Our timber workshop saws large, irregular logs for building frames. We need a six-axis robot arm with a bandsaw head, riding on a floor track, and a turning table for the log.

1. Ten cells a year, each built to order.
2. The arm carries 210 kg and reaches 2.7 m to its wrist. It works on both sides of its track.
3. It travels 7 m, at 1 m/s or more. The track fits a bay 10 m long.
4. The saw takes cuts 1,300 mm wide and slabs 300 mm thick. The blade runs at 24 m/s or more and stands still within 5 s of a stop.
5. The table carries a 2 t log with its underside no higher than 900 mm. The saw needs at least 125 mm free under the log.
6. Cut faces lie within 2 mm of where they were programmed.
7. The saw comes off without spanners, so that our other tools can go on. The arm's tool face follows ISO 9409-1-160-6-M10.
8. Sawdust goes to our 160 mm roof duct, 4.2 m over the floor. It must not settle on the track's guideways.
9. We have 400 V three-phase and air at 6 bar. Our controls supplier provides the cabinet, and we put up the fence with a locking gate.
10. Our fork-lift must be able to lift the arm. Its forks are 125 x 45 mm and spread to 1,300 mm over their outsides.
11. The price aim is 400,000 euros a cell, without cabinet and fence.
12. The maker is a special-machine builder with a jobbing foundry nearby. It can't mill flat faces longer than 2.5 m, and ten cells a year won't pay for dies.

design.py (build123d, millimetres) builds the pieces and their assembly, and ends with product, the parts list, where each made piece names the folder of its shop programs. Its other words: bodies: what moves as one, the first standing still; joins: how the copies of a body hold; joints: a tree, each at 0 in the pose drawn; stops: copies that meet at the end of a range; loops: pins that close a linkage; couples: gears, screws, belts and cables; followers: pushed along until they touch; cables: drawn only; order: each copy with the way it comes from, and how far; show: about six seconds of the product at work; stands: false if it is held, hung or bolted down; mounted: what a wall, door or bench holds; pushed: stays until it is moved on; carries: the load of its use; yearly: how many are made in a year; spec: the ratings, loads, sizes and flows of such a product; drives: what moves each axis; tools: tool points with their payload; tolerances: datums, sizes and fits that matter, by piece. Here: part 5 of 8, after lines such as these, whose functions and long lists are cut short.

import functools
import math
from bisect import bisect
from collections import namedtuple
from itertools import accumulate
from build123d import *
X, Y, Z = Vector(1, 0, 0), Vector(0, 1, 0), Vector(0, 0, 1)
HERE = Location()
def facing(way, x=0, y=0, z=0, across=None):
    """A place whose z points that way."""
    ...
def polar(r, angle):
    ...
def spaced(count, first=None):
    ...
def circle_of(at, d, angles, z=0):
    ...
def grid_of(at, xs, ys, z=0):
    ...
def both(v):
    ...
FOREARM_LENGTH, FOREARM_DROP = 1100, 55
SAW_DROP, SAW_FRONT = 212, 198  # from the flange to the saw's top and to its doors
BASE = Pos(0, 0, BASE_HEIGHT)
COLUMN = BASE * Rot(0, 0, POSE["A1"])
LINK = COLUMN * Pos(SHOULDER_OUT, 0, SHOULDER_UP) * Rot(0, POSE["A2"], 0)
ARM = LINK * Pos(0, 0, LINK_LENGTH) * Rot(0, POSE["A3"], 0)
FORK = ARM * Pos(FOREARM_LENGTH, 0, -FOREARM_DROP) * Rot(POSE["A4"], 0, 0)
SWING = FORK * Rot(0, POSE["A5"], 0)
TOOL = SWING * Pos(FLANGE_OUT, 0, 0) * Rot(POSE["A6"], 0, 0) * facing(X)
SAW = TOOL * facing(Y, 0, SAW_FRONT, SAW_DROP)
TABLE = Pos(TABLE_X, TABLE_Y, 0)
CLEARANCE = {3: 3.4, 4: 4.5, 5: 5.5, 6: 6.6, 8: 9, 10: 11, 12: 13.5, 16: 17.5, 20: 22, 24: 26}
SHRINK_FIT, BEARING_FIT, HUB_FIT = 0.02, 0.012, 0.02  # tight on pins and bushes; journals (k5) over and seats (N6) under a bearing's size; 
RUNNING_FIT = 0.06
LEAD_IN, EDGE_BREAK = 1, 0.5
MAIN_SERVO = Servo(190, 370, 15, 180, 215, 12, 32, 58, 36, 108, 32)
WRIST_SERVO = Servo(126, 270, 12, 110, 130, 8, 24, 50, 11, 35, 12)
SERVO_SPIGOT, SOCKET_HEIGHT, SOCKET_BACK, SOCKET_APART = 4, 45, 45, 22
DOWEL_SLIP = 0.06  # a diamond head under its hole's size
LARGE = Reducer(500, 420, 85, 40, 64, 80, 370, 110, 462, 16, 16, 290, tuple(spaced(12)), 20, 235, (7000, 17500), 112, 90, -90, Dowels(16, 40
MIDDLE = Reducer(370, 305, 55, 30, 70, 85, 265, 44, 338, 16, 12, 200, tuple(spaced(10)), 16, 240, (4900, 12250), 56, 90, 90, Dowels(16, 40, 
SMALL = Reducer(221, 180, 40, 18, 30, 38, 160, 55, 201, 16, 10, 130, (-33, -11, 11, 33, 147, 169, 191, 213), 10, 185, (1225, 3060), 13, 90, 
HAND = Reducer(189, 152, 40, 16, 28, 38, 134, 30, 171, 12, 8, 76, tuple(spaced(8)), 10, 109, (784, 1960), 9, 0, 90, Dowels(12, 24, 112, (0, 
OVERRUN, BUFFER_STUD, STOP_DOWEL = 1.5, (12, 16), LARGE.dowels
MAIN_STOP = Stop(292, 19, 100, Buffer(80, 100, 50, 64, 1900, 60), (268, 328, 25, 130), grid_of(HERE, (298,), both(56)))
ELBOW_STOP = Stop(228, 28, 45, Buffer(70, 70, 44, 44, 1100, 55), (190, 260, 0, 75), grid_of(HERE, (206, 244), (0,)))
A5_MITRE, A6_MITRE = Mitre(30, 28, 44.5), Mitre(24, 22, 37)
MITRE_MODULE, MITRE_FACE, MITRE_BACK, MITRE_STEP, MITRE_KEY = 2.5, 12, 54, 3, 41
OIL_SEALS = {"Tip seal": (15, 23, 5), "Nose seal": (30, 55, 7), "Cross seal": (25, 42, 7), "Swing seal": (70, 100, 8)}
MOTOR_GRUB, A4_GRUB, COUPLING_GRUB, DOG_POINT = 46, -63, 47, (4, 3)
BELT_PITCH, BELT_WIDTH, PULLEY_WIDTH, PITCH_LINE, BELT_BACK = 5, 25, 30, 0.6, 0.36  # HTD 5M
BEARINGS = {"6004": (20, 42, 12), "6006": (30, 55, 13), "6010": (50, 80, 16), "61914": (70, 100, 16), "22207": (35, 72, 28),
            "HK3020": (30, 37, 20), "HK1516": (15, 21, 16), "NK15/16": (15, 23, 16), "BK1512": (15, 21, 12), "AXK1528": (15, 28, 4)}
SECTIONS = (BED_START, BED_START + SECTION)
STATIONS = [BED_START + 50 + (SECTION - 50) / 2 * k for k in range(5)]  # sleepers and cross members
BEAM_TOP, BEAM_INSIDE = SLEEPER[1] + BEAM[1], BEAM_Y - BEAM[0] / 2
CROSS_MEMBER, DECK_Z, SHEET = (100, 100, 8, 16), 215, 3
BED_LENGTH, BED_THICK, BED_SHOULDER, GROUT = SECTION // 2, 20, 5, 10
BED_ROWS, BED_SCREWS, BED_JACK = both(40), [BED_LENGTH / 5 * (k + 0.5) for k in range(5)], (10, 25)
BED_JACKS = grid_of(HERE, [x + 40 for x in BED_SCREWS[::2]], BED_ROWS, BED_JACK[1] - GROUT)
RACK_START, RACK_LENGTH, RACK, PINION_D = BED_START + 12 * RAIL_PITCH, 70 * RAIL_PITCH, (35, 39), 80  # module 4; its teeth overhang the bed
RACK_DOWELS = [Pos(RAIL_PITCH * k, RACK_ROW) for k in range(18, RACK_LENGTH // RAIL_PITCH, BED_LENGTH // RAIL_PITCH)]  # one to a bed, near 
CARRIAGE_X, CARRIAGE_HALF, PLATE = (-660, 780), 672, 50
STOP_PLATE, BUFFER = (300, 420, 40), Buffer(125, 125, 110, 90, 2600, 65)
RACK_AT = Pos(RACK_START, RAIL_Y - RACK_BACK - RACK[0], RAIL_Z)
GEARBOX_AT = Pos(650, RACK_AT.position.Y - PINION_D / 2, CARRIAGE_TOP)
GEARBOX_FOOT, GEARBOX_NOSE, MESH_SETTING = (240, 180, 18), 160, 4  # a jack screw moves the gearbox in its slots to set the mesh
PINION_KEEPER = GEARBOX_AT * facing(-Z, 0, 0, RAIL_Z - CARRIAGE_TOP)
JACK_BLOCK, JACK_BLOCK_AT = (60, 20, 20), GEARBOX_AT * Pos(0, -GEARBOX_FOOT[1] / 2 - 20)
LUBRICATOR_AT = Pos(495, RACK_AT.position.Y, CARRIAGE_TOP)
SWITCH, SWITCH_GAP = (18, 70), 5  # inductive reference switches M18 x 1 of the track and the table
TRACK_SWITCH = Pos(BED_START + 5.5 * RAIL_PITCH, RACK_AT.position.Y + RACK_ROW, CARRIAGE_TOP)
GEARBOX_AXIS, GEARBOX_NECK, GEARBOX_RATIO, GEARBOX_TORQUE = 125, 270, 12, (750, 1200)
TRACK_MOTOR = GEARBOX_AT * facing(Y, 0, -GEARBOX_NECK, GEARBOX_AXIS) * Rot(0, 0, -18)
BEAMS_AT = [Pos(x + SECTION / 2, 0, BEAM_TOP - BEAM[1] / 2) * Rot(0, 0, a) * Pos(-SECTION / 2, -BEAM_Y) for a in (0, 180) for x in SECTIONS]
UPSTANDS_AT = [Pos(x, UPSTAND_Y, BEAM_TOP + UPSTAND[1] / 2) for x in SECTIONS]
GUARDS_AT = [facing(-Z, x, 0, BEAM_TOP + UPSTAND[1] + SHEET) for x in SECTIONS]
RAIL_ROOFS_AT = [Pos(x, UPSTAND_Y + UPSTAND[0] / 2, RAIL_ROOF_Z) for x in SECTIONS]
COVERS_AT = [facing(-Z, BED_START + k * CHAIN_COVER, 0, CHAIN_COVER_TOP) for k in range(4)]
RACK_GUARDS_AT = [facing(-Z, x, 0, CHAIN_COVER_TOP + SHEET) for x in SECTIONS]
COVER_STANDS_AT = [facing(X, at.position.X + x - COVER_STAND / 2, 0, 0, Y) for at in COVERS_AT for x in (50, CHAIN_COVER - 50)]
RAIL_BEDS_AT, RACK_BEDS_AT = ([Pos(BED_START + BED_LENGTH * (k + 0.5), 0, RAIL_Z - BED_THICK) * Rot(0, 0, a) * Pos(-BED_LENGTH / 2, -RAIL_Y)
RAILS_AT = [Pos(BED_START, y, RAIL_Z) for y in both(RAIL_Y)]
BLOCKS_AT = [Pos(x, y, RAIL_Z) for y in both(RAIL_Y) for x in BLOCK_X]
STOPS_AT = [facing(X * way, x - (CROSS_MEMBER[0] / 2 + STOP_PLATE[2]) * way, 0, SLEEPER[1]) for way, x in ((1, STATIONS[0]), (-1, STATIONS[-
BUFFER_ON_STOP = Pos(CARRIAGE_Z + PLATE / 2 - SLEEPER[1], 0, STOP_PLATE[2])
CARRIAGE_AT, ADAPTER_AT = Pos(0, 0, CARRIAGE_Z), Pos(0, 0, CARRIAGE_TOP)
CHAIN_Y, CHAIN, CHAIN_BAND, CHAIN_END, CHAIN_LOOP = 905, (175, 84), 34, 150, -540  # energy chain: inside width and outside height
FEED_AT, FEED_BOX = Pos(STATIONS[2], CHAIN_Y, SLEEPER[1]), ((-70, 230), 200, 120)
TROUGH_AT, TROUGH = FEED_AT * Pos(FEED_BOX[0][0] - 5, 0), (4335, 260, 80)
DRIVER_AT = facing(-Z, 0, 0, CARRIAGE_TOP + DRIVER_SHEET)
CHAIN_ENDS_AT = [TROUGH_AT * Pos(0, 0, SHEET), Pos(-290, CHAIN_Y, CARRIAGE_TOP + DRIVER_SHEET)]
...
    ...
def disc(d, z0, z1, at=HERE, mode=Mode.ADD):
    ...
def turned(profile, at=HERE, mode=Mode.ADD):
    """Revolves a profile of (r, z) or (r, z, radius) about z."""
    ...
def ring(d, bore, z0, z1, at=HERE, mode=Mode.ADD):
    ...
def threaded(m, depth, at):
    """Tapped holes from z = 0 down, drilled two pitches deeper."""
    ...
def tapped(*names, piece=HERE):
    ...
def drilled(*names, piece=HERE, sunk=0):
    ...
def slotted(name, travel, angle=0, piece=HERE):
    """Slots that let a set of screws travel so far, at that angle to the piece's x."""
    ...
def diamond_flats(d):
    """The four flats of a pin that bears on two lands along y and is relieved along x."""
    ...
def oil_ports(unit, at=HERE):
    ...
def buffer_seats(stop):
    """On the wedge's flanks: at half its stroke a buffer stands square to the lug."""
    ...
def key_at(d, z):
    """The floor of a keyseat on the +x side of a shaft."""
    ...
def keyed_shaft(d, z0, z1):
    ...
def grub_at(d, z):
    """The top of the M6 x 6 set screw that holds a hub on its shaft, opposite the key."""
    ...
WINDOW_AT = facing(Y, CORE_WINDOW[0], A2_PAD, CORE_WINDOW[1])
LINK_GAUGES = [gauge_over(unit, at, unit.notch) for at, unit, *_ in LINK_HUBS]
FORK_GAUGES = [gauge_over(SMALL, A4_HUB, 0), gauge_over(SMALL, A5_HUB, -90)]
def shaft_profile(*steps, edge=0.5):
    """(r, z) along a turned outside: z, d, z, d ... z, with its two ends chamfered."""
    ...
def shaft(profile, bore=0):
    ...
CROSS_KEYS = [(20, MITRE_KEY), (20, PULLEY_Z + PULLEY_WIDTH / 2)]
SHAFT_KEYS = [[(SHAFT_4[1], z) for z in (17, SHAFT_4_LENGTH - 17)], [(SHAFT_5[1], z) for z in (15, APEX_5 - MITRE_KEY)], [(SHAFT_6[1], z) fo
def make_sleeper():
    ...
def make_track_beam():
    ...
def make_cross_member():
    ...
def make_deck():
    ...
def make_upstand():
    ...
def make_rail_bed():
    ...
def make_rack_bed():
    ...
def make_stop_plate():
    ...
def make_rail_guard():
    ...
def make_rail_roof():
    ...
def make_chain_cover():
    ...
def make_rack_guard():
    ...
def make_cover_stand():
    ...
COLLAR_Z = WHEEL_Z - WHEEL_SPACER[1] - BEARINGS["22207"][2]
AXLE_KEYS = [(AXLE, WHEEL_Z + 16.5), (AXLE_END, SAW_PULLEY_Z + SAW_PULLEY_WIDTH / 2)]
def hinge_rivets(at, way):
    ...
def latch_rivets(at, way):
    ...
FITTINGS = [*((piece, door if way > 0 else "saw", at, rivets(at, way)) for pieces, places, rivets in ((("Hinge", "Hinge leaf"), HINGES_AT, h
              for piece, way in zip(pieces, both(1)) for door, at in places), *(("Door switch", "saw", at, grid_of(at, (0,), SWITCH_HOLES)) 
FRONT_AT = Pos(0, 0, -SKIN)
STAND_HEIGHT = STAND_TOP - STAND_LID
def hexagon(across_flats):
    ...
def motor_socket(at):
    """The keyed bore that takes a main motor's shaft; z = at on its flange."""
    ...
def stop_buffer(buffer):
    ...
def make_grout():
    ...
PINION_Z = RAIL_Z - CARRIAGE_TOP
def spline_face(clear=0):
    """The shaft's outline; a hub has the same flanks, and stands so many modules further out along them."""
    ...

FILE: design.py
def make_track_gearbox():
    motor = GEARBOX_AT.inverse() * TRACK_MOTOR
    with BuildPart() as gearbox:
        pad(oblong(*both(GEARBOX_FOOT[0] / 2), *both(GEARBOX_FOOT[1] / 2), 12), 0, GEARBOX_FOOT[2])
        pad(oblong(*both(88), *both(88), 14), 0, GEARBOX_AXIS + 85)
        disc(GEARBOX_NOSE, -30, 0)
        disc(130, 0, GEARBOX_NECK, motor)
        pad(oblong(*both(MAIN_SERVO.square / 2), *both(MAIN_SERVO.square / 2), 12), 0, 30, motor)
        disc(MAIN_SERVO.spigot, 0, SERVO_SPIGOT + 1, motor, CUT)
        disc(MIDDLE.bore + RUNNING_FIT, 0, GEARBOX_NECK, motor, CUT)
        disc(55 + RUNNING_FIT, -30, GEARBOX_AXIS + 40, mode=CUT)
        disc(101, 19.9, 70.1, mode=CUT)
        slotted("gearbox", MESH_SETTING, 90, GEARBOX_AT)
        tapped("track motor", piece=GEARBOX_AT)
    return gearbox.part


def make_gearbox_output():
    with BuildPart() as output:
        shaft(shaft_profile(PINION_Z + RACK[1], 64, -32, 55, 20, 100, 70, 55, GEARBOX_AXIS + 38))
        pad(spline_face(), PINION_Z + 0.5, PINION_Z + RACK[1])
        tapped("pinion", piece=GEARBOX_AT)
    return output.part

def make_gearbox_input():
    with BuildPart() as shaft_:
        disc(MIDDLE.bore, 14, GEARBOX_NECK - 28.5)
        motor_socket(0)
    return shaft_.part


def make_feed_box():
    ends, width, height = FEED_BOX
    with BuildPart() as feed:
        pad(oblong(*both(20), *both(width / 2 + 20), 8), 0, SCREWS["feed"].grip)
        pad(oblong(*ends, *both(width / 2), 10), 0, height)
        drilled("feed", piece=FEED_AT)
    return feed.part


def make_chain_end():
    half, r = CHAIN[0] / 2, CHAIN[1] / 2
    cheeks = [facing(Y * side, 0, 0, r) for side in both(1)]
    with BuildPart() as end:
        pad(oblong(-CHAIN_END, 0, *both(r), r / 2), half, half + CHAIN_BAND, cheeks)
        pad(oblong(-45, 0, *both(half)), 0, SCREWS["moving end"].grip)
        pad(oblong(-100, -75, *both(half)), 0, 14, [HERE, Pos(0, 0, 2 * r - 14)])  # the leads are tied to these bars
        drilled("moving end", piece=CHAIN_ENDS_AT[1])
    return end.part


def make_glide_strip():
    (length, width, height), (ramp, drop) = GLIDE_STRIP, GLIDE_RAMP
    end, foot = length / 2, GLIDE_CROWN - height
    with BuildPart() as strip:
        pad(outline([(side * x, z) for side in both(1) for x, z in ((end, foot), (end, GLIDE_CROWN - drop), (end - ramp, GLIDE_CROWN))[::side]]), *both(width / 2), Plane.XZ.location)
        slot = ((SHEET / 2 + LEAD_IN, foot), (SHEET / 2, foot + LEAD_IN), (SHEET / 2, 0))
        pad(outline([(side * y, z) for side in both(1) for y, z in slot[::side]]), *both(end), Plane.YZ.location, CUT)
    return strip.part


def make_lubricator():
    with BuildPart() as lubricator:
        turned([(0, -PLATE), (6, -PLATE), (6, 0), (10, 0), (10, 10), (25, 24), (25, 100, 6), (0, 100)])
        disc(8, PINION_Z + RACK[1] + 1, -PLATE)
    return lubricator.part


def make_reference_switch():
    with BuildPart() as switch:
        shaft(shaft_profile(-SWITCH[1], SWITCH[0], 10, 14, 40))
        pad(hexagon(24), 0, 4)
    return switch.part


# ---------------------------------------------------------------- bought: saw
def make_saw_stator():
    (spigot, height), rim = SAW_SPIGOT, SAW_FLANGE / 2
    with BuildPart() as stator:
        turned([(0, height), (spigot / 2, height), (spigot / 2, 0), (rim, 0), (rim, -20), (76, -28), (76, -225), (90, -225), (90, -345, 25), (0, -345)])
        pad(oblong(70, 89, *both(1.5)), -225, -34, [Rot(0, 0, a) for a in spaced(24)])
        pad(oblong(*both(50), *both(50), 10), -85, 0, TERMINAL_BOX)
        disc(82, -190, -50, mode=CUT)
        disc(*SAW_BRAKE, mode=CUT)
        disc(SAW_SHAFT[0] + RUNNING_FIT, -320, height, mode=CUT)
        tapped("saw motor", piece=SAW_MOTOR_AT)
    return stator.part


def make_saw_rotor():
    with BuildPart() as rotor:
        shaft(shaft_profile(-315, SAW_SHAFT[0], -189.9, 80, -50.1, SAW_SHAFT[0], 6))
        keyed_shaft(SAW_SHAFT[0], 5, SAW_SHAFT[1])
    return rotor.part


def make_unit_housing():
    with BuildPart() as housing:
        pad(oblong(*both(UNIT[0] / 2), *both(UNIT[0] / 2), 12), 0, UNIT_FOOT)
        turned([(0, 0), (46, 0), (44, 34, 6), (0, 34)])
        disc(UNIT_RING + RUNNING_FIT, 0, UNIT[1], mode=CUT)
        disc(UNIT_SEAT + RUNNING_FIT, 9.97, 28.03, mode=CUT)
        disc(14, 0, UNIT_FOOT, grid_of(HERE, both(UNIT_HOLES / 2), both(UNIT_HOLES / 2)), CUT)
    return housing.part


def make_unit_insert():
    with BuildPart() as insert:
        shaft(shaft_profile(2, UNIT_RING, 10, UNIT_SEAT, 28, UNIT_RING, UNIT[1]), AXLE)
        disc(8, -10, 0, UNIT_SCREW, CUT)
    return insert.part


def make_tyre():
    r = WHEEL_D / 2
    with BuildPart() as tyre:
        turned([(r - TYRE, 0), (r - 0.6, 0), (r, 10), (r, WHEEL_WIDTH - 10), (r - 0.6, WHEEL_WIDTH), (r - TYRE, WHEEL_WIDTH)])
    return tyre.part


def make_blade():
    r = WHEEL_D / 2
    wheels = [(0, 0, r), *((at.position.X + WHEEL_X, ROLLER_Y - WHEEL_Y, ROLLER / 2) for at in ROLLERS_AT), (2 * WHEEL_X, 0, r)]
    teeth = [at * Rot(0, 0, a / 2) * facing(-Y, 0, -r, BLADE[0]) for at in (Rot(0, 0, 180), Pos(2 * WHEEL_X, 0)) for a in spaced(round(math.pi * r / TOOTH_PITCH))]
    for a, b in spans(wheels):
        count = round((b - a).length / TOOTH_PITCH)
        teeth += [facing((b - a).normalized().cross(Z), *(a + (b - a) * ((k + 0.5) / count) + Z * BLADE[0]), b - a) for k in range(count)]
    with BuildPart() as blade:
        pad(wrapped(wheels, BLADE[1]), 0, BLADE[0])
        pad(wrapped(wheels), 0, BLADE[0], mode=CUT)
        pad(outline([(1 - TOOTH_PITCH / 2, 0.1), (TOOTH_PITCH / 2 - 1, -TOOTH_DEPTH), (TOOTH_PITCH / 2 - 1, 0.1)]), *both(3), teeth, CUT)
    return blade.part


ROLLER_BACK = BLADE_BACK - GUIDE_Z - GUIDE_ARM[1] / 2


def make_roller_stud():
    with BuildPart() as stud:
        shaft(shaft_profile(0, 34, ROLLER_BACK - 9.1, 20, ROLLER_BACK + 26.1, 30, ROLLER_BACK + 33))
        disc(16, -GUIDE_ARM[1] - 23, 0, Pos(-ROLLER_THROW, 0))
        pad(hexagon(10), ROLLER_BACK + 25, ROLLER_BACK + 33, mode=CUT)
    return stud.part


def make_guide_roller():
    with BuildPart() as roller:
        shaft(shaft_profile(ROLLER_BACK - 9, ROLLER + 12, ROLLER_BACK - 1, ROLLER, ROLLER_BACK + 26), 20 + RUNNING_FIT)
    return roller.part


def make_ram_body():
    with BuildPart() as ram:
        pad(oblong(*both(RAM[0] / 2), *both(RAM[0] / 2), 8), 0, RAM[1])
        disc(100 + RUNNING_FIT, RAM_CAP, RAM_CAP + RAM_PISTON + RAM_STROKE, mode=CUT)
        disc(RAM_ROD[0] + RUNNING_FIT, RAM_CAP, RAM[1], mode=CUT)
        pad(oblong(*both(4), *both(14), 1), 0, 5, RAM_SWITCH)
        tapped("ram", piece=RAM_AT)
    return ram.part


def make_ram_piston():
    with BuildPart() as piston:
        shaft(shaft_profile(RAM_CAP + RAM_SLACK, 100, RAM_CAP + RAM_SLACK + RAM_PISTON, RAM_ROD[0], RAM_REACH))
        threaded(12, 20, Pos(0, 0, RAM_REACH))
    return piston.part


def make_leg_plug():
    width, height = LEG[0] - 2 * LEG[2] + 0.4, BACKBONE[1] - 2 * LEG[2] + 0.4
    with BuildPart() as plug:
        pad(oblong(*both(LEG[0] / 2), *both(LEG[1] / 2), LEG[3]), 0, -DRIVE_LEG.top)
        pad(oblong(*both(width / 2), *both(height / 2), 3) - oblong(*both(width / 2 - 3), *both(height / 2 - 3)), -14, 0)
    return plug.part


def make_air_regulator():
    with BuildPart() as regulator:
        pad(oblong(-70, 22, *both(22), 5), 0, 26)
        disc(12, -LEG_CAP, 0)
        turned([(0, 20), (9, 20), (9, 52), (13, 52), (13, 66, 3), (0, 66)], Pos(-55, 0))
        disc(14, 0, 24, [facing(-X, -70, 0, 13), facing(Y, -30, 22, 13)])
        disc(10, 14, 26, mode=CUT)
    return regulator.part


def make_tension_gauge():
    with BuildPart() as gauge:
        turned([(0, 16), (5, 16), (5, 26), (16, 26), (38, 32), (39, 46), (35, 46), (35, 44), (0, 44)])
    return gauge.part


def hinge_leaf(way):
    """The fixed leaf (way -1) with the pin and the stop, or the moving leaf."""
    half, third = HINGE[0] / 2, HINGE[0] / 6
    stop = [tuple((Rot(0, 0, DOOR_SWING) * Pos(y, -KNUCKLE.position.Z)).position)[:2] for y in (4, 7)]
    with BuildPart() as leaf:
        pad(oblong(*both(half), *sorted((way * SEAM / 2, way * HINGE[1] / 2)), 3), 0, FITTING)
        disc(8, *both(half), KNUCKLE)
        if way > 0:
            disc(19, *both(third + 0.1), KNUCKLE, CUT)
            disc(3 + RUNNING_FIT, *both(half), KNUCKLE, CUT)
        else:
            disc(9.6, third, half, [KNUCKLE, KNUCKLE * facing(-Z)], CUT)
            disc(3, *both(half), KNUCKLE)
            pad(outline([*stop, (-8, -3), (-1, -3)]), *both(third - 3), KNUCKLE)
        disc(RIVET + 0.2, -FITTING, 0, hinge_rivets(HERE, way), CUT)
    return leaf.part


def make_latch():
    with BuildPart() as latch:
        pad(oblong(*both(15), -78, -20, 3), 0, FITTING)
        pad(outline([(-3.5, -6), (3.5, -6), (3.5, 3.5, 3), (-3.5, 3.5, 3)]), *both(2), LATCH_PIVOT)
        pad(oblong(-6, -4, -6, 9), *both(4), LATCH_PIVOT)  # stop
        disc(3 + RUNNING_FIT, *both(2), LATCH_PIVOT, CUT)
        disc(RIVET + 0.2, -FITTING, 0, latch_rivets(HERE, -1), CUT)
    return latch.part


def make_latch_lever():
    # The lever and its bail, which lock past centre, swing off the catch as one
    with BuildPart() as lever:
        pad(outline([(-4, -4, 3.9), (30, -3), (32, -5), (46, -5), (48, 4, 3), (-4, 4, 3.9)]), *both(4), LATCH_PIVOT)
        pad(oblong(-5, 7, -6, 6), *both(2.05), LATCH_PIVOT, CUT)
        disc(3, *both(4), LATCH_PIVOT)
        pad(oblong(*both(7), -34, 10.5, 2) - oblong(*both(4.5), -31.5, 8), 5.75, 8.25)
    return lever.part


def make_latch_catch():
    with BuildPart() as catch:
        pad(oblong(*both(15), 2, 15, 3), 0, FITTING)
        pad(outline([(3, 1), (8, 1), (8, 7.5), (7.9, 10), (5, 10)]), *both(4), Plane.YZ.location)
        disc(RIVET + 0.2, -FITTING, 0, latch_rivets(HERE, 1), CUT)
    return catch.part


def make_door_switch():
    with BuildPart() as switch:
        pad(oblong(-7, 22, -48, -7, 2), -SKIN - FITTING, -SKIN)
        pad(oblong(6, 22, -48, -2, 2), -22, -SKIN)
        disc(8, -2, DOOR_DEPTH + SEAM / 2 - SKIN, facing(Y, 14, 0, -12))
        disc(RIVET + 0.2, -SKIN - FITTING, 0, grid_of(HERE, (0,), SWITCH_HOLES), CUT)
    return switch.part


def make_blow_nozzle():
    with BuildPart() as nozzle:
        pad(oblong(*both(12), *both(55), 4), 0, 12)
        turned([(0, 0), (4, 0), (4, 62), (7, 62), (7, 70), (2, 80), (0, 80)], facing(Vector(polar(1, -45)), 6, -50, 7, Z))
        tapped("nozzle", piece=NOZZLE_AT)
    return nozzle.part


def hose_clip(d, band=4):
    with BuildPart() as clip:
        ring(d + 2 * band, d, 0, 22)
        disc(12, *both(16), facing(Y, d / 2 + band + 3, 0, 11))
    return clip.part


def make_star_knob():
    with BuildPart() as knob:
        turned([(0, -KNOB_STUD), (3, -KNOB_STUD), (3, 0), (8, 0), (8, 10), (19, 14), (19, 26, 4), (0, 26)])
        disc(13, 10, 26, circle_of(HERE, 42, spaced(5)), CUT)
    return knob.part


def make_duct_branch():
    foot = BRANCH_AT.inverse() * PADS_AT[1] * Pos(0, 0, CHEEK_PLATE)
    mouths = lambda wall: [Wire.make_circle(d / 2 - wall).moved(at) for d, at in ((SPIGOT[0], BRANCH_INLET), (SPIGOT[0] + 4, facing(X, -70, 42)), (130, facing(X, 10, 22)), (DUCT - 8, BRANCH_MOUTH))]
    with BuildPart() as branch:
        add(Solid.make_loft(mouths(0), ruled=True))
        disc(DUCT - 8, 0, 30, BRANCH_MOUTH)
        ring(SPIGOT[0], SPIGOT[0] - 3, -30, 0, BRANCH_INLET)
        pad(oblong(*both(55), -38, 36, 5), 0, SHEET, foot)
        pad(oblong(*both(20), 22, 36), 0, 48, foot)
        add(Solid.make_loft(mouths(1.5), ruled=True), mode=CUT)
        disc(DUCT - 11, 0, 30, BRANCH_MOUTH, CUT)
        drilled("branch", piece=BRANCH_AT)
    return branch.part


def make_extraction_hose():
    start = (BRANCH_AT * BRANCH_MOUTH).z_axis
    corner = start.position + start.direction * ((ARCH_END.X - start.position.X) / start.direction.X)
    with BuildLine(Plane.XY.offset(ARCH_END.Z)) as arch:
        FilletPolyline([(p.X, p.Y) for p in (start.position, corner, ARCH_END)], radius=ARCH_RADIUS)
    path = Wire(arch.line.edges())
    count = 2 * round(path.length / DUCT_RIB)
    places = [facing(path % (k / count), *(path @ (k / count)), Z) for k in range(count + 1)]
    with BuildPart() as hose:
        add(Solid.make_loft([Wire.make_circle(DUCT / 2 + 4 * (k % 2)).moved(at) for k, at in enumerate(places)], ruled=True))
        add(hose_clip(DUCT - 1, 7).moved(BRANCH_AT * BRANCH_MOUTH * Pos(0, 0, 1) * Rot(0, 0, 180)))
        add(Solid.make_loft([Wire.make_circle(DUCT / 2 - 4).moved(at) for at in places[::2]], ruled=True), mode=CUT)
    return hose.part


def spur_prongs(mode):
    pad(outline([(-28, 0), (28, 0), (28, 12), (6, 12), (0, 30), (-6, 12), (-28, 12)]), *both(2), [Plane.XZ.location, Plane.YZ.location], mode)


def make_drive_spur():
    with BuildPart() as spur:
        disc(SPUR + 2 * SHRINK_FIT, -BOLSTER[1], 0)
        spur_prongs(Mode.ADD)
    return spur.part


def make_timber():
    kerf = (TABLE * Pos(0, 0, TIMBER_Z)).inverse() * SAW * facing(-Y, 0, CUT_Y + 1)
    with BuildPart() as timber:
        pad(outline([(-235, 90), (-150, -80), (190, -90), (335, -10), (290, 170), (-130, 200)]), 0, 175)
        disc(1500, 0, 300, kerf, CUT)  # the face being sawn
        spur_prongs(CUT)
        disc(0.7 * COACH_SCREW[0], -COACH_SCREW[1] - 3, 0, COACH_SCREWS, CUT)
    return timber.part


def make_rivet():
    with BuildPart() as rivet:
        turned([(1, 1.3), (3, 1), (RIVET, 0), (RIVET / 2, 0), (RIVET / 2, -FITTING - SKIN), (3, -FITTING - SKIN), (2.4, -FITTING - SKIN - 2), (1, -FITTING - SKIN - 2)])
    return rivet.part


def power_socket(lead):
    half, (length, seam, height) = POWER_FLANGE[1] / 2, POWER_HOOD
    with BuildPart() as socket:
        pad(oblong(*both(POWER_FLANGE[0] / 2), *both(half), 4), 0, SCREWS["power socket"].grip)
        pad(oblong(*both(52), *both(16), 3), -BOX_WALL, 0)
        pad(oblong(*both(length / 2 - 2), *both(half - 2), 6), 0, seam)
        pad(oblong(*both(length / 2), *both(half), 6), seam, height)
        disc(40, -GLAND[1], 0, POWER_GLAND)
        for z0, z1 in ((-GLAND[1], 8 - GLAND[1]), (-28, -6)):
            pad(hexagon(GLAND[0]), z0, z1, POWER_GLAND)
        disc(lead, -GLAND[1], 0, [POWER_GLAND * at for at in GLAND_HOLES], CUT)
        drilled("power socket", piece=BOX_AT * POWER_SOCKETS[0])
    return socket.part


def make_entry_frame():
    with BuildPart() as frame:
        pad(oblong(*both(ENTRY_FRAME[0] / 2), *both(ENTRY_FRAME[1] / 2), 6), 0, ENTRY_FRAME[2])
        for d, at in zip(POWER_LEADS, POWER_ENTRIES):
            disc(d, 0, ENTRY_FRAME[2], at, CUT)
        disc(RESOLVER_LEAD, 0, ENTRY_FRAME[2], RESOLVER_ENTRIES, CUT)
        drilled("entry frame", piece=BOX_AT * BOX_OUTLET)
    return frame.part


def make_trunk_clamp():
    with BuildPart() as clamp:
        pad(oblong(*both(TRUNK_CLAMP[0] / 2), *both(TRUNK_CLAMP[1] / 2), 4), 0, TRUNK_CLAMP[2])
        for d, (x, z) in ((TRUNK_D, (0, 0)), *((d, lane) for (d, _), lane in zip(TOOL_LEADS, TOOL_LANES))):
            disc(d, *both(TRUNK_CLAMP[1]), facing(Y, x, 0, TRUNK_HEIGHT + z), CUT)
        drilled("trunk clamp", piece=TRUNK_CLAMP_AT)
    return clamp.part


def make_lead_clamp():
    with BuildPart() as clamp:
        pad(oblong(*both(40), *both(12), 4), 0, SCREWS["lead clamp"].grip)
        for d, x in TOOL_LEADS:
            disc(d, *both(12), facing(Y, x, 0, LEAD_HEIGHT), CUT)
        drilled("lead clamp", piece=LEAD_CLAMP_AT)
    return clamp.part


def make_earth_lug():
    with BuildPart() as lug:
        pad(hull(6, 12, 3), 0, LUG)
        disc(7, 10, LUG_LENGTH, facing(X, 0, 0, 4))
        disc(CLEARANCE[6], 0, LUG, mode=CUT)
    return lug.part


def grommet(bore, wall, lip=4):
    r = bore / 2 + 3
    with BuildPart() as part:
        turned([(bore / 2, 3), (r + lip, 3, 2), (r + lip, 0), (r, 0), (r, -wall), (r + lip, -wall), (r + lip, -wall - 3, 2), (bore / 2, -wall - 3)])
    return part.part


def make_closing_cap():
    with BuildPart() as closing_cap:
        turned([(0, 0), (CORE_WINDOW_D / 2 + 0.15, 0, 1), (CORE_WINDOW_D / 2 + 0.15, -12), (CORE_WINDOW_D / 2 - 3, -12), (CORE_WINDOW_D / 2 - 3, -3), (0, -3)])
    return closing_cap.part


def pin_of(d, length):
    with BuildPart() as part:
        shaft(shaft_profile(min(0, length), d, max(0, length)))
    return part.part


def dowel(d, length):
    return pin_of(d + BEARING_FIT, length)


def diamond_pin(d, length, shank):
    """A round shank, and over it a diamond head."""
    with BuildPart() as pin:
        shaft(shaft_profile(0, d - DOWEL_SLIP, length, edge=LEAD_IN))
        pad(diamond_flats(d), 0, length, mode=Mode.INTERSECT)
        shaft(shaft_profile(0, d + BEARING_FIT, shank))
    return pin.part


# ---------------------------------------------------------------- where each copy stands
Copy = namedtuple("Copy", "name piece body place label")
COPIES = []


def lay(piece, body, frame, places=HERE, label=None):
    for place in places if isinstance(places, list) else [places]:
        COPIES.append(Copy(f"{piece}-{1 + sum(c.piece == piece for c in COPIES)}", piece, body, frame * place, label))


def lay_servo(axis, size, body, at, rotor=None):
    lay(f"{size} stator", body, at, label=f"{axis} motor")
    lay(f"{size} rotor", f"{axis} rotor", rotor or at, label=f"{axis} motor")
    lay(f"{size} brake", body, at, label=f"{axis} motor")
    lay(f"{size} resolver", body, at, label=f"{axis} motor")


def lay_reducer(axis, size, case_body, at, carrier_body, face):
    unit = REDUCERS[size]
    carrier = face * Pos(0, 0, -unit.height)
    # The cycloid discs orbit on their cranks; they are listed with the carrier
    for part, body, place in (("case", case_body, at), ("carrier", carrier_body, carrier), ("discs", carrier_body, carrier), ("bearings", case_body, at), ("seal", case_body, at)):
        lay(f"{size} reducer {part}", body, place, label=f"{axis} reducer")
    lay(f"{size} input seal", case_body, at, Pos(0, 0, -unit.depth), f"{axis} reducer")
    lay(f"{size} input seal", carrier_body, carrier, facing(-Z, 0, 0, unit.neck), f"{axis} reducer")
    lay("Oil plug", case_body, at, oil_ports(unit), f"{axis} oil plugs")
    lay(f"Diamond pin {unit.dowels.d}", carrier_body, face, [Rot(0, 0, a) * Pos(unit.dowels.circle / 2, 0, unit.dowels.length / 2) * Rot(180, 0, 0) for a in unit.dowels.angles], f"{axis} dowels")


def lay_stop(axis, body, at, stop):
    lay(f"{axis} buffer", body, at, buffer_seats(stop))
    first, second = stop.dowels
    for piece, place in (("Dowel", first), ("Diamond pin", Plane(second.position, x_dir=second.position - first.position).location)):
        lay(f"{piece} {STOP_DOWEL.d}", body, at * Pos(0, 0, -STOP_DOWEL.length / 2), place, f"{axis} stop dowels")


def lay_bearing(name, outer_body, inner_body, at, label=None):
    lay(f"Bearing {name} outer", outer_body, at, label=label or name)
    lay(f"Bearing {name} inner", inner_body, at, label=label or name)


def lay_key(body, frame, key, label):
    lay(KEY_PIECES[key[0]], body, frame, key_at(*key), label)


def named(*words):
    """The copies with these names, pieces or labels."""
    return [c.name for word in words for c in COPIES if word in (c.name, c.piece, c.label)]


def places_of(word):
    return [c.place for c in COPIES if word in (c.name, c.piece, c.label)]


def placed(piece, part):
    return [place * part for place in places_of(piece)]


REDUCERS = {"Large": LARGE, "Middle": MIDDLE, "Small": SMALL, "Hand": HAND}
SERVOS = {"Main": MAIN_SERVO, "Wrist": WRIST_SERVO}
KEY_PIECES = {15: "Inner key", 20: "Key", 28: "Pulley key", 30: "Middle key", 35: "Wheel key", 50: "Outer key"}
MITRES = {"Mitre gear": (A6_MITRE, 20, 27, "right"), "A5 cross gear": (A5_MITRE, 20, 27, "right"), "A6 input gear": (A6_MITRE, 20, 27, "left"),
          "A5 mitre gear": (A5_MITRE, SHAFT_5[1], 37, "left"), "A6 mitre gear": (A6_MITRE, SHAFT_6[1], 28, "left")}
A2_INPUT, A3_INPUT, TABLE_INPUT = A2_PAD - A2_FACE, A3_PAD - A3_FACE, TABLE_FACE - TABLE_PAD

# Track
lay("Sleeper", "bed", HERE, [Pos(x, 0) for x in STATIONS])
lay("Track beam", "bed", HERE, BEAMS_AT)
lay("Cross member", "bed", HERE, [Pos(x, -BEAM_INSIDE, DECK_Z - CROSS_MEMBER[1] / 2) * Rot(0, 0, 90) for x in STATIONS])
lay("Deck", "bed", HERE, [Pos(x, 0, DECK_Z) for x in SECTIONS])
lay("Upstand", "bed", HERE, UPSTANDS_AT)
for piece, places in (("Rail bed", RAIL_BEDS_AT), ("Rack bed", RACK_BEDS_AT)):
    lay(piece, "bed", HERE, places, "guide beds")
    lay("Grout", "bed", HERE, places)
    lay("Jack screw", "bed", HERE, [at * jack for at in places for jack in BED_JACKS])
lay("Stop plate", "bed", HERE, STOPS_AT)
lay("Track buffer", "bed", HERE, [at * BUFFER_ON_STOP for at in STOPS_AT])
lay("Rail guard", "bed", HERE, GUARDS_AT)
lay("Rail roof", "bed", HERE, RAIL_ROOFS_AT)
lay("Cover stand", "bed", HERE, COVER_STANDS_AT)
lay("Chain cover", "bed", HERE, COVERS_AT)
lay("Rack guard", "bed", HERE, RACK_GUARDS_AT)
lay("Chain trough", "bed", TROUGH_AT)
lay("Chain end", "bed", CHAIN_ENDS_AT[0])
lay("Chain end", "carriage", CHAIN_ENDS_AT[1])
lay("Chain driver", "carriage", DRIVER_AT)
lay("Shelf bracket", "bed", HERE, SHELF_BRACKETS_AT)
lay("Chain shelf", "bed", SHELF_AT)
lay("Glide strip", "bed", HERE, GLIDE_STRIPS_AT)
lay("Rail", "bed", HERE, RAILS_AT)
lay("Rail strip", "bed", HERE, RAILS_AT)
lay("Rack", "bed", RACK_AT)
lay("Rack dowel", "bed", RACK_AT * Pos(0, 0, 2 - BED_THICK), RACK_DOWELS)
lay("Track dog", "bed", TRACK_SWITCH, Pos(0, 0, PINION_Z))
lay("Feed box", "bed", FEED_AT)
lay("Rail block", "carriage", HERE, BLOCKS_AT)
lay("Carriage", "carriage", CARRIAGE_AT)
lay("Adapter plate", "carriage", ADAPTER_AT)
lay("Track gearbox", "carriage", GEARBOX_AT, label="gearbox")
lay("Gearbox output", "track pinion", GEARBOX_AT, label="gearbox")
lay("Gearbox input", "track rotor", TRACK_MOTOR)
lay("Track pinion", "track pinion", GEARBOX_AT)
lay("Keeper washer", "track pinion", PINION_KEEPER, label="pinion keeper")
lay("Jack block", "carriage", JACK_BLOCK_AT)
lay("Lubricator", "carriage", LUBRICATOR_AT)
lay("Reference switch", "carriage", TRACK_SWITCH, label="track switch")
lay_servo("track", "Main", "carriage", TRACK_MOTOR)
lay("Junction box", "carriage", BOX_AT)
lay("Box lid", "carriage", BOX_AT, Pos(0, 0, BOX[2]))
lay("Data socket", "carriage", BOX_AT, DATA_SOCKET)
lay("Power socket", "carriage", BOX_AT, POWER_SOCKETS[0], "power sockets")
lay("Wrist power socket", "carriage", BOX_AT, POWER_SOCKETS[1], "power sockets")
lay("Lead clamp", "carriage", LEAD_CLAMP_AT)
for name, body, frame, at in EARTHS:
    lay("Earth lug", body, frame, at, f"{name} lug")
lay("Entry frame", "carriage", BOX_AT, BOX_OUTLET)
lay("Trunk clamp", "carriage", TRUNK_CLAMP_AT)
lay("Board standoff", "carriage", BOARD_AT, grid_of(HERE, both(BOARD_HOLES[0]), both(BOARD_HOLES[1]), -BOARD_POST))
lay("Resolver board", "carriage", BOARD_AT)

# Base and column
lay("Base", "carriage", BASE)
for piece, angle in zip(("Base diamond pin", "Base dowel"), BASE_PIN_ANGLES):
    lay(piece, "carriage", BASE, Rot(0, 0, angle) * Pos(BASE_CIRCLE / 2, 0, -BASE_PIN_SHANK), "base pins")
lay("Base washer", "carriage", BASE, circle_of(HERE, BASE_CIRCLE, BASE_BOLT_ANGLES, BASE_RIM))

lay("Drum standoff", "carriage", BASE, DRUM_POSTS)
lay("Drum", "carriage", BASE, DRUM_AT)
lay("Column", "column", COLUMN)
lay("Centre tube", "carriage", BASE)
lay("Centre seal", "column", COLUMN * CEILING, Pos(0, 0, -CENTRE_SEAL[1]))
lay("Gear plug", "column", COLUMN, A1_PLUGS, "A1 gear plugs")
lay("Drag ring", "drag ring", BASE, DRAG_AT)
lay("Drag tooth", "drag ring", BASE, DRAG_AT)
lay("Notch post", "carriage", BASE, NOTCH_AT)
for axis, at in COLUMN_STOPS.items():
    lay("Stop foot", "column", COLUMN, at)
    lay("Stop wedge", "column", COLUMN, at)
    lay_stop(axis, "column", COLUMN * at, MAIN_STOP)
lay_reducer("A1", "Large", "column", COLUMN * A1_AT, "carriage", BASE * A1_HUB)
lay("A1 input", "A1 input", COLUMN, A1_AT)
lay("A1 pinion", "A1 rotor", COLUMN, A1_MOTOR)
lay_servo("A1", "Main", "column", COLUMN * A1_MOTOR)
lay_reducer("A2", "Large", "column", COLUMN * A2_AT, "link", LINK * LOWER_HUB)
lay("A2 input", "A2 rotor", COLUMN * A2_MOTOR, Pos(0, 0, A2_INPUT))
lay_servo("A2", "Main", "column", COLUMN * A2_MOTOR)
lay("Closing cap", "column", COLUMN, WINDOW_AT)
lay("Pocket foot", "column", COLUMN, [at * POCKET_FOOT for at in POCKETS_AT])
lay("Outrigger", "column", COLUMN, [at * facing(X, -OUTRIGGER / 2, 0, 0, Y) for at in POCKETS_AT])
lay("Fork pocket", "column", COLUMN, [at * Pos(-POCKET_LENGTH / 2, POCKET_Y, POCKET_Z - POCKET_SEAT) for at in POCKETS_AT])
lay("Gauge cartridge", "column", COLUMN, A1_GAUGE, "A1 gauge")
lay("Conduit saddle", "column", COLUMN, SADDLE_AT)

# Link arm and counterbalance
PIVOT_AT, EYE_AT = COLUMN * Pos(BALANCER_PIVOT[0], BALANCER_Y, BALANCER_PIVOT[1]), LINK * Pos(BALANCER_PIN[0], BALANCER_Y, BALANCER_PIN[1])
STROKE = (PIVOT_AT.inverse() * EYE_AT).position
BALANCER = PIVOT_AT * Rot(0, -math.degrees(math.atan2(STROKE.Z, STROKE.X)), 0)
lay("Link arm", "link", LINK)
lay("Link strip", "link", LINK, LINK_STRIP_AT)
lay("Conduit clamp", "link", LINK, LINK_CLAMPS)
lay("Balancer cylinder", "balancer", BALANCER)
lay("Balancer rod", "balancer rod", BALANCER, Pos(STROKE.length, 0))
for body, at, eye in (("column", COLUMN * COLUMN_PIVOT, "balancer"), ("link", LINK * LINK_PIN, "balancer rod")):
    lay("Balancer pin", body, at)
    lay("Eye bush", eye, at, Pos(0, 0, BALANCER_FACE - BALANCER_Y - EYE_WIDTH / 2))
    lay("Keeper washer", body, at, Pos(0, 0, PIN_END), "pin keepers")
lay("Gauge cartridge", "link", LINK, LINK_GAUGES, "link gauges")

# Forearm
SHAFTS_AT = [ARM * facing(X, SHAFT_4[0], 0, -FOREARM_DROP), *(FORK * facing(X, x - FOREARM_LENGTH) for x, _, _ in (SHAFT_5, SHAFT_6))]
A6_ROTOR = FORK * facing(X, ARM_REAR - WRIST_MOTOR_STEPS[2][1] - FOREARM_LENGTH)
lay("Forearm", "forearm", ARM)
lay_reducer("A3", "Middle", "forearm", ARM * A3_AT, "link", LINK * UPPER_HUB)
lay("A3 input", "A3 rotor", ARM * A3_MOTOR, Pos(0, 0, A3_INPUT))
lay_servo("A3", "Main", "forearm", ARM * A3_MOTOR)
lay("A3 stop", "forearm", ARM, A3_STOP_AT)
lay_stop("A3", "forearm", ARM * A3_STOP_AT, ELBOW_STOP)
lay("Motor carrier", "forearm", ARM, REAR)
lay("Nut strip", "forearm", ARM, NUT_STRIPS)
lay("Carrier cover", "forearm", ARM, CARRIER_COVERS)
lay_servo("A4", "Wrist", "forearm", ARM * WRIST_MOTORS[0])
lay_servo("A5", "Wrist", "forearm", ARM * WRIST_MOTORS[1])
lay_servo("A6", "Wrist", "forearm", ARM * WRIST_MOTORS[2], A6_ROTOR)
lay("Coupling", "A6 rotor", SHAFTS_AT[1], Pos(0, 0, -BEARINGS["AXK1528"][2] - COUPLING[1]))
for name, body, at, keys in zip(("Outer", "Middle", "Inner"), ("A4 shaft", "A5 shaft", "A6 rotor"), SHAFTS_AT, SHAFT_KEYS):
    lay(f"{name} shaft", body, at)
    lay_key(body, at, keys[0], f"{name} rear key")
    lay_key(body, at, keys[1], f"{name} front key")
for axis, at, motor, z, turn in zip(("A4", "A5"), SHAFTS_AT, WRIST_MOTORS, REAR_PULLEYS, (180, 0)):
    lay(f"{axis} pulley", f"{axis} shaft", at)
    lay("Motor pulley", f"{axis} rotor", ARM * motor, Pos(0, 0, WRIST_SERVO.shaft_length - PULLEY_WIDTH))
    lay("Rear belt", "forearm", ARM * REAR, Pos(0, 0, z + PULLEY_WIDTH / 2) * Rot(0, 0, turn))
lay_bearing("6010", "forearm", "A4 shaft", ARM * REAR * facing(-Z))
lay("Bearing keeper", "forearm", ARM, REAR)
lay("Needle bearing", "A4 shaft", SHAFTS_AT[0], [HERE, facing(-Z, 0, 0, SHAFT_4_LENGTH)])
lay("Tip bearing", "A5 shaft", FORK, facing(-X, SHAFT_5_TIP))
lay("Tip seal", "A5 shaft", FORK, facing(X, SHAFT_5_TIP - NEEDLE_SEAT[1]))
lay("Thrust bearing", "A6 rotor", SHAFTS_AT[1], SHAFT_5_ENDS)
lay("Steady bearing", "A5 shaft", SHAFTS_AT[1], [at * Pos(0, 0, -STEADY_DEPTH) for at in SHAFT_5_ENDS])
lay("Hole plug", "forearm", ARM, FOREARM_PLUGS, "forearm plugs")
lay("Cradle base", "forearm", ARM, CRADLE_AT)
lay("Cradle side", "forearm", ARM, CRADLE_SIDES)
lay("Hose holder", "forearm", ARM, HOLDER_AT)
lay("Holder collar", "forearm", ARM * HOLDER_AT, facing(X))
lay("Conduit clamp", "forearm", ARM, ARM_CLAMP)
lay("Harness clamp", "forearm", ARM, HARNESS_CLAMPS)
lay("Clamp nut", "forearm", ARM, [at * facing(-Z, 0, 0, -CRADLE_PLATE) for at in (ARM_CLAMP, *HARNESS_CLAMPS)])

# Wrist
SPINDLES = [FORK * CARTRIDGES[0], FORK * CARTRIDGES[1] * HALF_TOOTH, SWING * CARTRIDGES[2] * HALF_TOOTH]
CROSS_BODIES = ("A5 cross", "A6 cross", "A6 idler")
lay_reducer("A4", "Small", "forearm", ARM * A4_AT * Rot(0, 0, SMALL.notch), "fork", FORK * A4_HUB)
lay("A4 input", "A4 shaft", ARM, A4_AT)
lay("Bearing nose", "fork", FORK, NOSE_AT)
lay_bearing("6006", "fork", "A5 shaft", FORK * NOSE_AT * facing(-Z, 0, 0, NOSE_FLOOR))
lay("Circlip 55", "fork", FORK * NOSE_AT, facing(-Z, 0, 0, NOSE_FLOOR - BEARINGS["6006"][2]))
lay("Nose seal", "fork", FORK, NOSE_AT)
lay("Pilot bearing", "fork", FORK * PILOT_BEARING, Pos(0, 0, -BEARINGS["BK1512"][2]))
lay("Wrist fork", "fork", FORK)
lay("A5 mitre gear", "A5 shaft", FORK, facing(-X, CROSS_5))
lay("A6 mitre gear", "A6 rotor", FORK, facing(-X, CROSS_6))
for body, at, spindle in zip(CROSS_BODIES, CARTRIDGES, SPINDLES):
    lay("A5 sleeve" if body == "A5 cross" else "Bearing sleeve", "fork", FORK, at, f"{body} sleeve")
    lay("Circlip 42", "fork", FORK * at, facing(-Z, 0, 0, MITRE_BACK), f"{body} circlip")
    lay("Cross shaft", body, spindle)
    lay("Cross seal", "fork", FORK * at, facing(-Z, 0, 0, MITRE_BACK + BEARINGS["6004"][2] + OIL_SEALS["Cross seal"][2]), f"{body} seal")
    lay("A5 cross gear" if body == "A5 cross" else "Mitre gear", body, spindle, label=f"{body} mitre")
    lay("Wrist pulley", body, spindle, Pos(0, 0, PULLEY_Z))
    for end, z, key in zip(("gear", "pulley"), CARTRIDGE_BEARINGS, CROSS_KEYS):
        lay_bearing("6004", "fork", body, spindle * Pos(0, 0, z), f"{body} {end} bearing")
        lay_key(body, spindle, key, f"{body} {end} key")
lay("A5 belt", "fork", FORK * CARTRIDGES[0], Pos(0, 0, PULLEY_Z + PULLEY_WIDTH / 2))
lay("A6 belt", "fork", FORK * CARTRIDGES[1], Pos(0, 0, PULLEY_Z + PULLEY_WIDTH / 2))
for axis, at in zip(("A5", "A6"), TENSIONERS_AT):
    lay("Tensioner hub", "fork", FORK, at, f"{axis} tensioner")
    lay("Tensioner roller", f"{axis} tensioner", FORK * at, Pos(0, 0, TENSIONER_HUB[1] - TENSIONER[1] - 1), f"{axis} tensioner")
lay("Hole plug", "fork", FORK, FORK_PLUGS, "fork plugs")
lay("Large cover", "fork", FORK, cover_at(LARGE_CHEEK))
lay("Small cover", "fork", FORK, cover_at(SMALL_CHEEK))
lay("Centring ring", "fork", FORK, facing(Y))
lay("Gear plug", "fork", FORK, FORK_OIL_PLUGS, "fork oil plugs")
lay("Gauge cartridge", "fork", FORK, FORK_GAUGES, "fork gauges")
lay("Swing housing", "swing", SWING)
lay_reducer("A5", "Small", "swing", SWING * A5_AT, "fork", FORK * A5_HUB)
lay("A5 input", "A5 input", FORK, A5_AT)
lay("Wrist pulley", "A5 input", FORK, facing(Y, 0, PULLEY_Z))
lay_bearing("61914", "swing", "fork", SWING * facing(Y, 0, SWING_SIDES[0] + OIL_SEALS["Swing seal"][2]))
lay("Swing seal", "swing", SWING, facing(Y, 0, SWING_SIDES[0]))
lay("Gear plug", "swing", SWING, SWING_PLUG, "swing plug")
lay("Gauge holder", "swing", SWING, SWING_PAD)
lay("Gauge cartridge", "swing", SWING, A6_GAUGE, "A6 gauge")
lay_reducer("A6", "Hand", "swing", SWING * A6_AT, "saw", TOOL * A6_HUB)
lay("A6 input", "A6 input", SWING, A6_AT)
lay("A6 input gear", "A6 input", SWING, facing(X))

# Tool changer and hose package
lay("Tool flange", "saw", TOOL)
lay("Hose bracket", "saw", TOOL)
lay("Tube block", "saw", TOOL, TUBE_BLOCK_AT)
lay("Bracket tube", "saw", TOOL, TUBE_AT)
lay("Set screw", "saw", TOOL * TUBE_BLOCK_AT, Pos(0, 0, TUBE_BLOCK[2]))
lay("Tube plug", "saw", TOOL * TUBE_AT, facing(-X))
lay("Ball clamp", "saw", TOOL, BALL_CLAMP_AT)
lay("Cable tie", "saw", SAW, LEAD_TIES)
lay("Protector", "fork", FORK, [facing(Vector(way), *at, Vector(way).cross(Y)) for at, way in PROTECTORS])
lay("Changer master", "saw", TOOL, MASTER_AT)
lay("Changer plate", "saw", TOOL, TOOL_PLATE_AT)
lay("Signal module", "saw", TOOL, MODULES_AT[1])
lay("Power module", "saw", TOOL, MODULES_AT[::2])
lay("Robot signal module", "saw", TOOL, MODULES_AT[1])
lay("Robot power module", "saw", TOOL, MODULES_AT[::2])

# Bandsaw
lay("Neck plate", "saw", TOOL, Pos(0, 0, NECK_Z))
lay("Neck", "saw", TOOL, Pos(0, 0, NECK_Z + NECK_PLATE) * Rot(0, -90, 0))
lay("Backbone", "saw", SAW, BACKBONE_AT)
lay("Doubler", "saw", SAW, facing(Y, 0, 0, -SAW_FRONT))
lay("Frame web", "saw", SAW, FRAME_WEB_AT)
lay("Gusset", "saw", SAW, GUSSETS_AT)
lay("Drive gusset", "saw", SAW, DRIVE_GUSSETS_AT)
lay("Frame pad", "saw", SAW, PADS_AT)
lay("Ram plate", "saw", SAW * RAM_AT, Pos(0, 0, -RAM_PLATE[2]))
lay("Guide rail", "saw", SAW, GUIDE_RAIL_AT)
lay("Drive leg", "saw", SAW, LEGS_AT[0])
lay("Leg plug", "saw", SAW * LEGS_AT[0], facing(-X, across=Y))
lay("Tension lever", "lever", SAW, LEGS_AT[1])
lay("Lever cap", "lever", SAW, CAP_AT)
lay("Air regulator", "lever", SAW * CAP_AT, GAUGE_ON_CAP)
lay("Tension gauge", "lever", SAW * CAP_AT, GAUGE_ON_CAP)
lay("Pivot pin", "saw", SAW, FRAME_PINS)
lay("Lever buffer", "saw", SAW * LEVER_STOP, Pos(0, 0, -SAW_FRONT - LEVER_BUFFER[1] / 2))
lay("End washer", "saw", SAW, [at * facing(-Z, 0, 0, FRAME_BACK - CHEEK_PLATE) for at in FRAME_PINS], "pivot washers")
lay("Ram body", "saw", SAW, RAM_AT)
lay("Ram piston", "ram", SAW, RAM_AT)
lay("Thrust pad", "ram", SAW, ROD_END)
lay("Pivot shim", "saw", SAW, [facing(-Z * way, x, PIVOT_Y, z) for x in both(WHEEL_X) for way, z in ((1, FRAME_FRONT), (-1, FRAME_BACK))])
lay("Lock shim", "saw", SAW, [facing(-Z * way, -WHEEL_X, LOCK_Y, z) for way, z in ((1, FRAME_FRONT), (-1, FRAME_BACK))])
for name, leg, x, unit, housing, tracking, at in zip(("Drive", "Idler"), ("saw", "lever"), both(WHEEL_X), UNITS_AT, WHEEL_HOUSINGS_AT, TRACKING_AT, WHEELS_AT):
    body = f"{name.lower()} wheel"
    lay("Flange unit housing", leg, SAW, unit, f"{body} unit")
    lay("Flange unit insert", body, SAW, unit, f"{body} unit")
    lay("Unit set screw", body, SAW * unit, UNIT_SCREW)
    lay("Tracking plate", leg, SAW, tracking)
    lay("Bearing housing", leg, SAW, housing)
    lay_bearing("22207", leg, body, SAW * Pos(x, WHEEL_Y, COLLAR_Z), f"{body} bearing")
    lay("Circlip 72", leg, SAW, facing(-Z, x, WHEEL_Y, COLLAR_Z))
    lay("Wheel spacer", body, SAW * at, Pos(0, 0, -WHEEL_SPACER[1]))
    lay(f"{name} axle", body, SAW, Pos(x, WHEEL_Y), "axles")
    lay_key(body, SAW * Pos(x, WHEEL_Y), AXLE_KEYS[0], f"{body} key")
    lay("Band wheel", body, SAW, at)
    lay("Tyre", body, SAW, at)
    lay("End washer", body, SAW * at, Pos(0, 0, WHEEL_WIDTH), "wheel washers")
lay("Blade", "saw", SAW, Pos(-WHEEL_X, WHEEL_Y, BLADE_BACK))
lay_key("drive wheel", SAW * Pos(-WHEEL_X, WHEEL_Y), AXLE_KEYS[1], "axle pulley key")
lay("Axle pulley", "drive wheel", SAW, Pos(-WHEEL_X, WHEEL_Y, SAW_PULLEY_Z))
lay("Saw pulley", "saw rotor", SAW, Pos(*SAW_MOTOR_XY, SAW_PULLEY_Z))
lay("Saw belt", "saw", SAW, facing(Z, -WHEEL_X, WHEEL_Y, SAW_PULLEY_Z + SAW_PULLEY_WIDTH / 2, SAW_DRIVE))
lay("Motor post", "saw", SAW, MOTOR_POSTS)
lay("Tray washer", "saw", SAW, [at * Pos(0, 0, MOTOR_POST + SKIN + MOTOR_PLATE) for at in MOTOR_POSTS])
lay("Motor plate", "saw", SAW, MOTOR_PLATE_AT)
lay("Motor tray", "saw", SAW, MOTOR_TRAY_AT)
lay("Saw stator", "saw", SAW, SAW_MOTOR_AT, "saw motor")
lay("Saw rotor", "saw rotor", SAW, SAW_MOTOR_AT, "saw motor")
lay("Saw brake", "saw", SAW * SAW_MOTOR_AT, Pos(0, 0, SAW_BRAKE[1]), "saw motor")
for piece in ("Drive housing", "Idler housing", "Return channel"):
    lay(piece, "saw", SAW, TRAY_AT)
lay("Drive door", "drive door", SAW, DOOR_AT)
lay("Idler door", "idler door", SAW, DOOR_AT)
lay("Hinge strip", "saw", SAW, FRONT_AT)
lay("Return lid", "return lid", SAW, FRONT_AT)
lay("Lid post", "saw", SAW, grid_of(TRAY_AT, both(KNOB_X), (KNOB_Y,), SKIN))
for k, x in enumerate(both(KNOB_X), 1):
    lay("Star knob", f"knob {k}", SAW, Pos(x, KNOB_Y))
for piece, body, at, rivets in FITTINGS:
    lay(piece, body, SAW, at)
    lay("Rivet", body, SAW, rivets, f"{COPIES[-1].name} rivets")
for k, (_, at) in enumerate(LATCHES_AT, 1):
    lay("Latch lever", f"latch {k}", SAW, at)
lay("Lead grommet", "saw", SAW, LEAD_HOLE)
lay("Blow nozzle", "saw", SAW, NOZZLE_AT)
lay("Guide foot", "saw", SAW, GUIDE_FEET_AT)
lay("Guide arm", "saw", SAW, GUIDE_ARMS_AT)
lay("Roller stud", "saw", SAW, ROLLERS_AT)
lay("Guide roller", "roller 1", SAW, ROLLERS_AT[0])
lay("Guide roller", "roller 2", SAW, ROLLERS_AT[1])
lay("Guide sleeve", "saw", SAW, GUIDE_SLEEVES_AT)
lay("Roller nut", "saw", SAW, [at * facing(-Z) for at in GUIDE_SLEEVES_AT])
lay("Dust spigot", "saw", SAW, facing(-Z, *SPIGOT_XY, -HOUSING_DEPTH))
lay("Duct branch", "saw", SAW, BRANCH_AT)
lay("Extraction hose", "saw", SAW)
lay("Hose clip", "saw", SAW, [BRANCH_AT * BRANCH_INLET * Pos(0, 0, -28), Pos(*SPIGOT_XY, 2 - HOUSING_DEPTH - SPIGOT[2])])
lay("Roof spigot", "bed", ROOF_AT)

# Positioner
TIMBER_AT = TABLE * Pos(0, 0, TIMBER_Z)
lay("Stand top", "bed", TABLE, Pos(0, 0, STAND_HEIGHT))
lay("Stand side", "bed", TABLE, SIDES_AT[0], "stand sides")
lay("Hatch side", "bed", TABLE, SIDES_AT[1], "stand sides")
lay("Hatch cover", "bed", TABLE, HATCH_AT)
lay("Stand foot", "bed", TABLE, STAND_FEET_AT)
lay("Stand end", "bed", TABLE, [facing(-Y, 0, y) for y in (STAND_Y[0] + STAND_WALL, STAND_Y[1])])
lay("Trunnion", "bed", TABLE, TRUNNIONS_AT)
lay("Trunnion nut", "bed", TABLE, [at * facing(-Z, 0, 0, -STAND_WALL) for at in TRUNNIONS_AT])
lay("Table housing", "bed", TABLE)
lay("Table shroud", "bed", TABLE, TABLE_AT)
lay("Hole plug", "bed", TABLE, [at * facing(-Z, 0, 0, STAND_TOP) for at in TABLE_DRAINS], "table plugs")

lay_reducer("table", "Middle", "bed", TABLE * TABLE_AT, "table", TABLE * TABLE_AT * Pos(0, 0, MIDDLE.height))
lay("Table input", "table rotor", TABLE * TABLE_MOTOR, Pos(0, 0, TABLE_INPUT))
lay_servo("table", "Main", "bed", TABLE * TABLE_MOTOR)
lay("Table hub", "table", TABLE, Pos(0, 0, HUB_Z))
lay("Table disc", "table", TABLE, Pos(0, 0, DISC_Z))
lay("Table dog", "table", TABLE, TABLE_DOG)
lay("Reference switch", "bed", TABLE, TABLE_SWITCH, "table switch")
lay("Post", "table", TABLE, Pos(0, 0, POST_Z + POST_FLANGE[1]))
lay("Post flange", "table", TABLE, Pos(0, 0, POST_Z))
lay("Bolster", "table", TIMBER_AT)
lay("Timber", "table", TIMBER_AT)
lay("Drive spur", "table", TIMBER_AT)
lay("Coach screw", "table", TIMBER_AT, COACH_SCREWS)

# Keyed hubs: the bore and the height of each set screw
HUBS = {
    **{name: [(MAIN_SERVO.shaft, MOTOR_GRUB - back)] for name, back in (("Gearbox input", 0), ("A1 pinion", 0), ("A2 input", A2_INPUT), ("A3 input", A3_INPUT), ("Table input", TABLE_INPUT))},
    **{name: [(bore, PULLEY_WIDTH / 2)] for name, bore in (("A4 pulley", SHAFT_4[1]), ("A5 pulley", SHAFT_5[1]), ("Motor pulley", WRIST_SERVO.shaft), ("Wrist pulley", 20))},
    **{name: [(bore, mitre.grub)] for name, (mitre, bore, *_) in MITRES.items()},
    **{name: [(bore, SAW_PULLEY_WIDTH / 2)] for name, bore in (("Axle pulley", AXLE_END), ("Saw pulley", SAW_SHAFT[0]))},
    "A4 input": [(SHAFT_4[1], A4_GRUB)],
    "Coupling": [(SHAFT_6[1], COUPLING_GRUB)],
}
for hub in [c for c in COPIES if c.piece in HUBS]:
    lay("Dog screw" if hub.piece.endswith("mitre gear") else "Hub set screw", hub.body, hub.place, [grub_at(*grub) for grub in HUBS[hub.piece]], f"{hub.name} set screws")
for key, screws in SCREWS.items():
    lay(f"{screws.kind} M{screws.m}x{screws.length}", screws.body, screws.frame, screws.places, f"{key} screws")
    if key.endswith("jack"):
        lay(f"Lock nut M{screws.m}", screws.body, screws.frame, [at * Pos(0, 0, -screws.grip) for at in screws.places], f"{key} nut")

if __name__ == "__main__":
    assembly = Compound(children=[
        *placed("Sleeper", make_sleeper()),  # Sleeper
        *placed("Track beam", make_track_beam()),  # Track beam
        *placed("Cross member", make_cross_member()),  # Cross member
        *placed("Deck", make_deck()),  # Deck
        *placed("Upstand", make_upstand()),  # Upstand
        *placed("Rail bed", make_rail_bed()),  # Rail bed
        *placed("Rack bed", make_rack_bed()),  # Rack bed
        *placed("Grout", make_grout()),  # Grout
        *placed("Jack screw", pin_of(BED_JACK[0], -BED_JACK[1])),  # Jack screw
        *placed("Stop plate", make_stop_plate()),  # Stop plate
        *placed("Track buffer", stop_buffer(BUFFER)),  # Track buffer
        *placed("Rail guard", make_rail_guard()),  # Rail guard
        *placed("Rail roof", make_rail_roof()),  # Rail roof
        *placed("Cover stand", make_cover_stand()),  # Cover stand
        *placed("Chain cover", make_chain_cover()),  # Chain cover
        *placed("Rack guard", make_rack_guard()),  # Rack guard
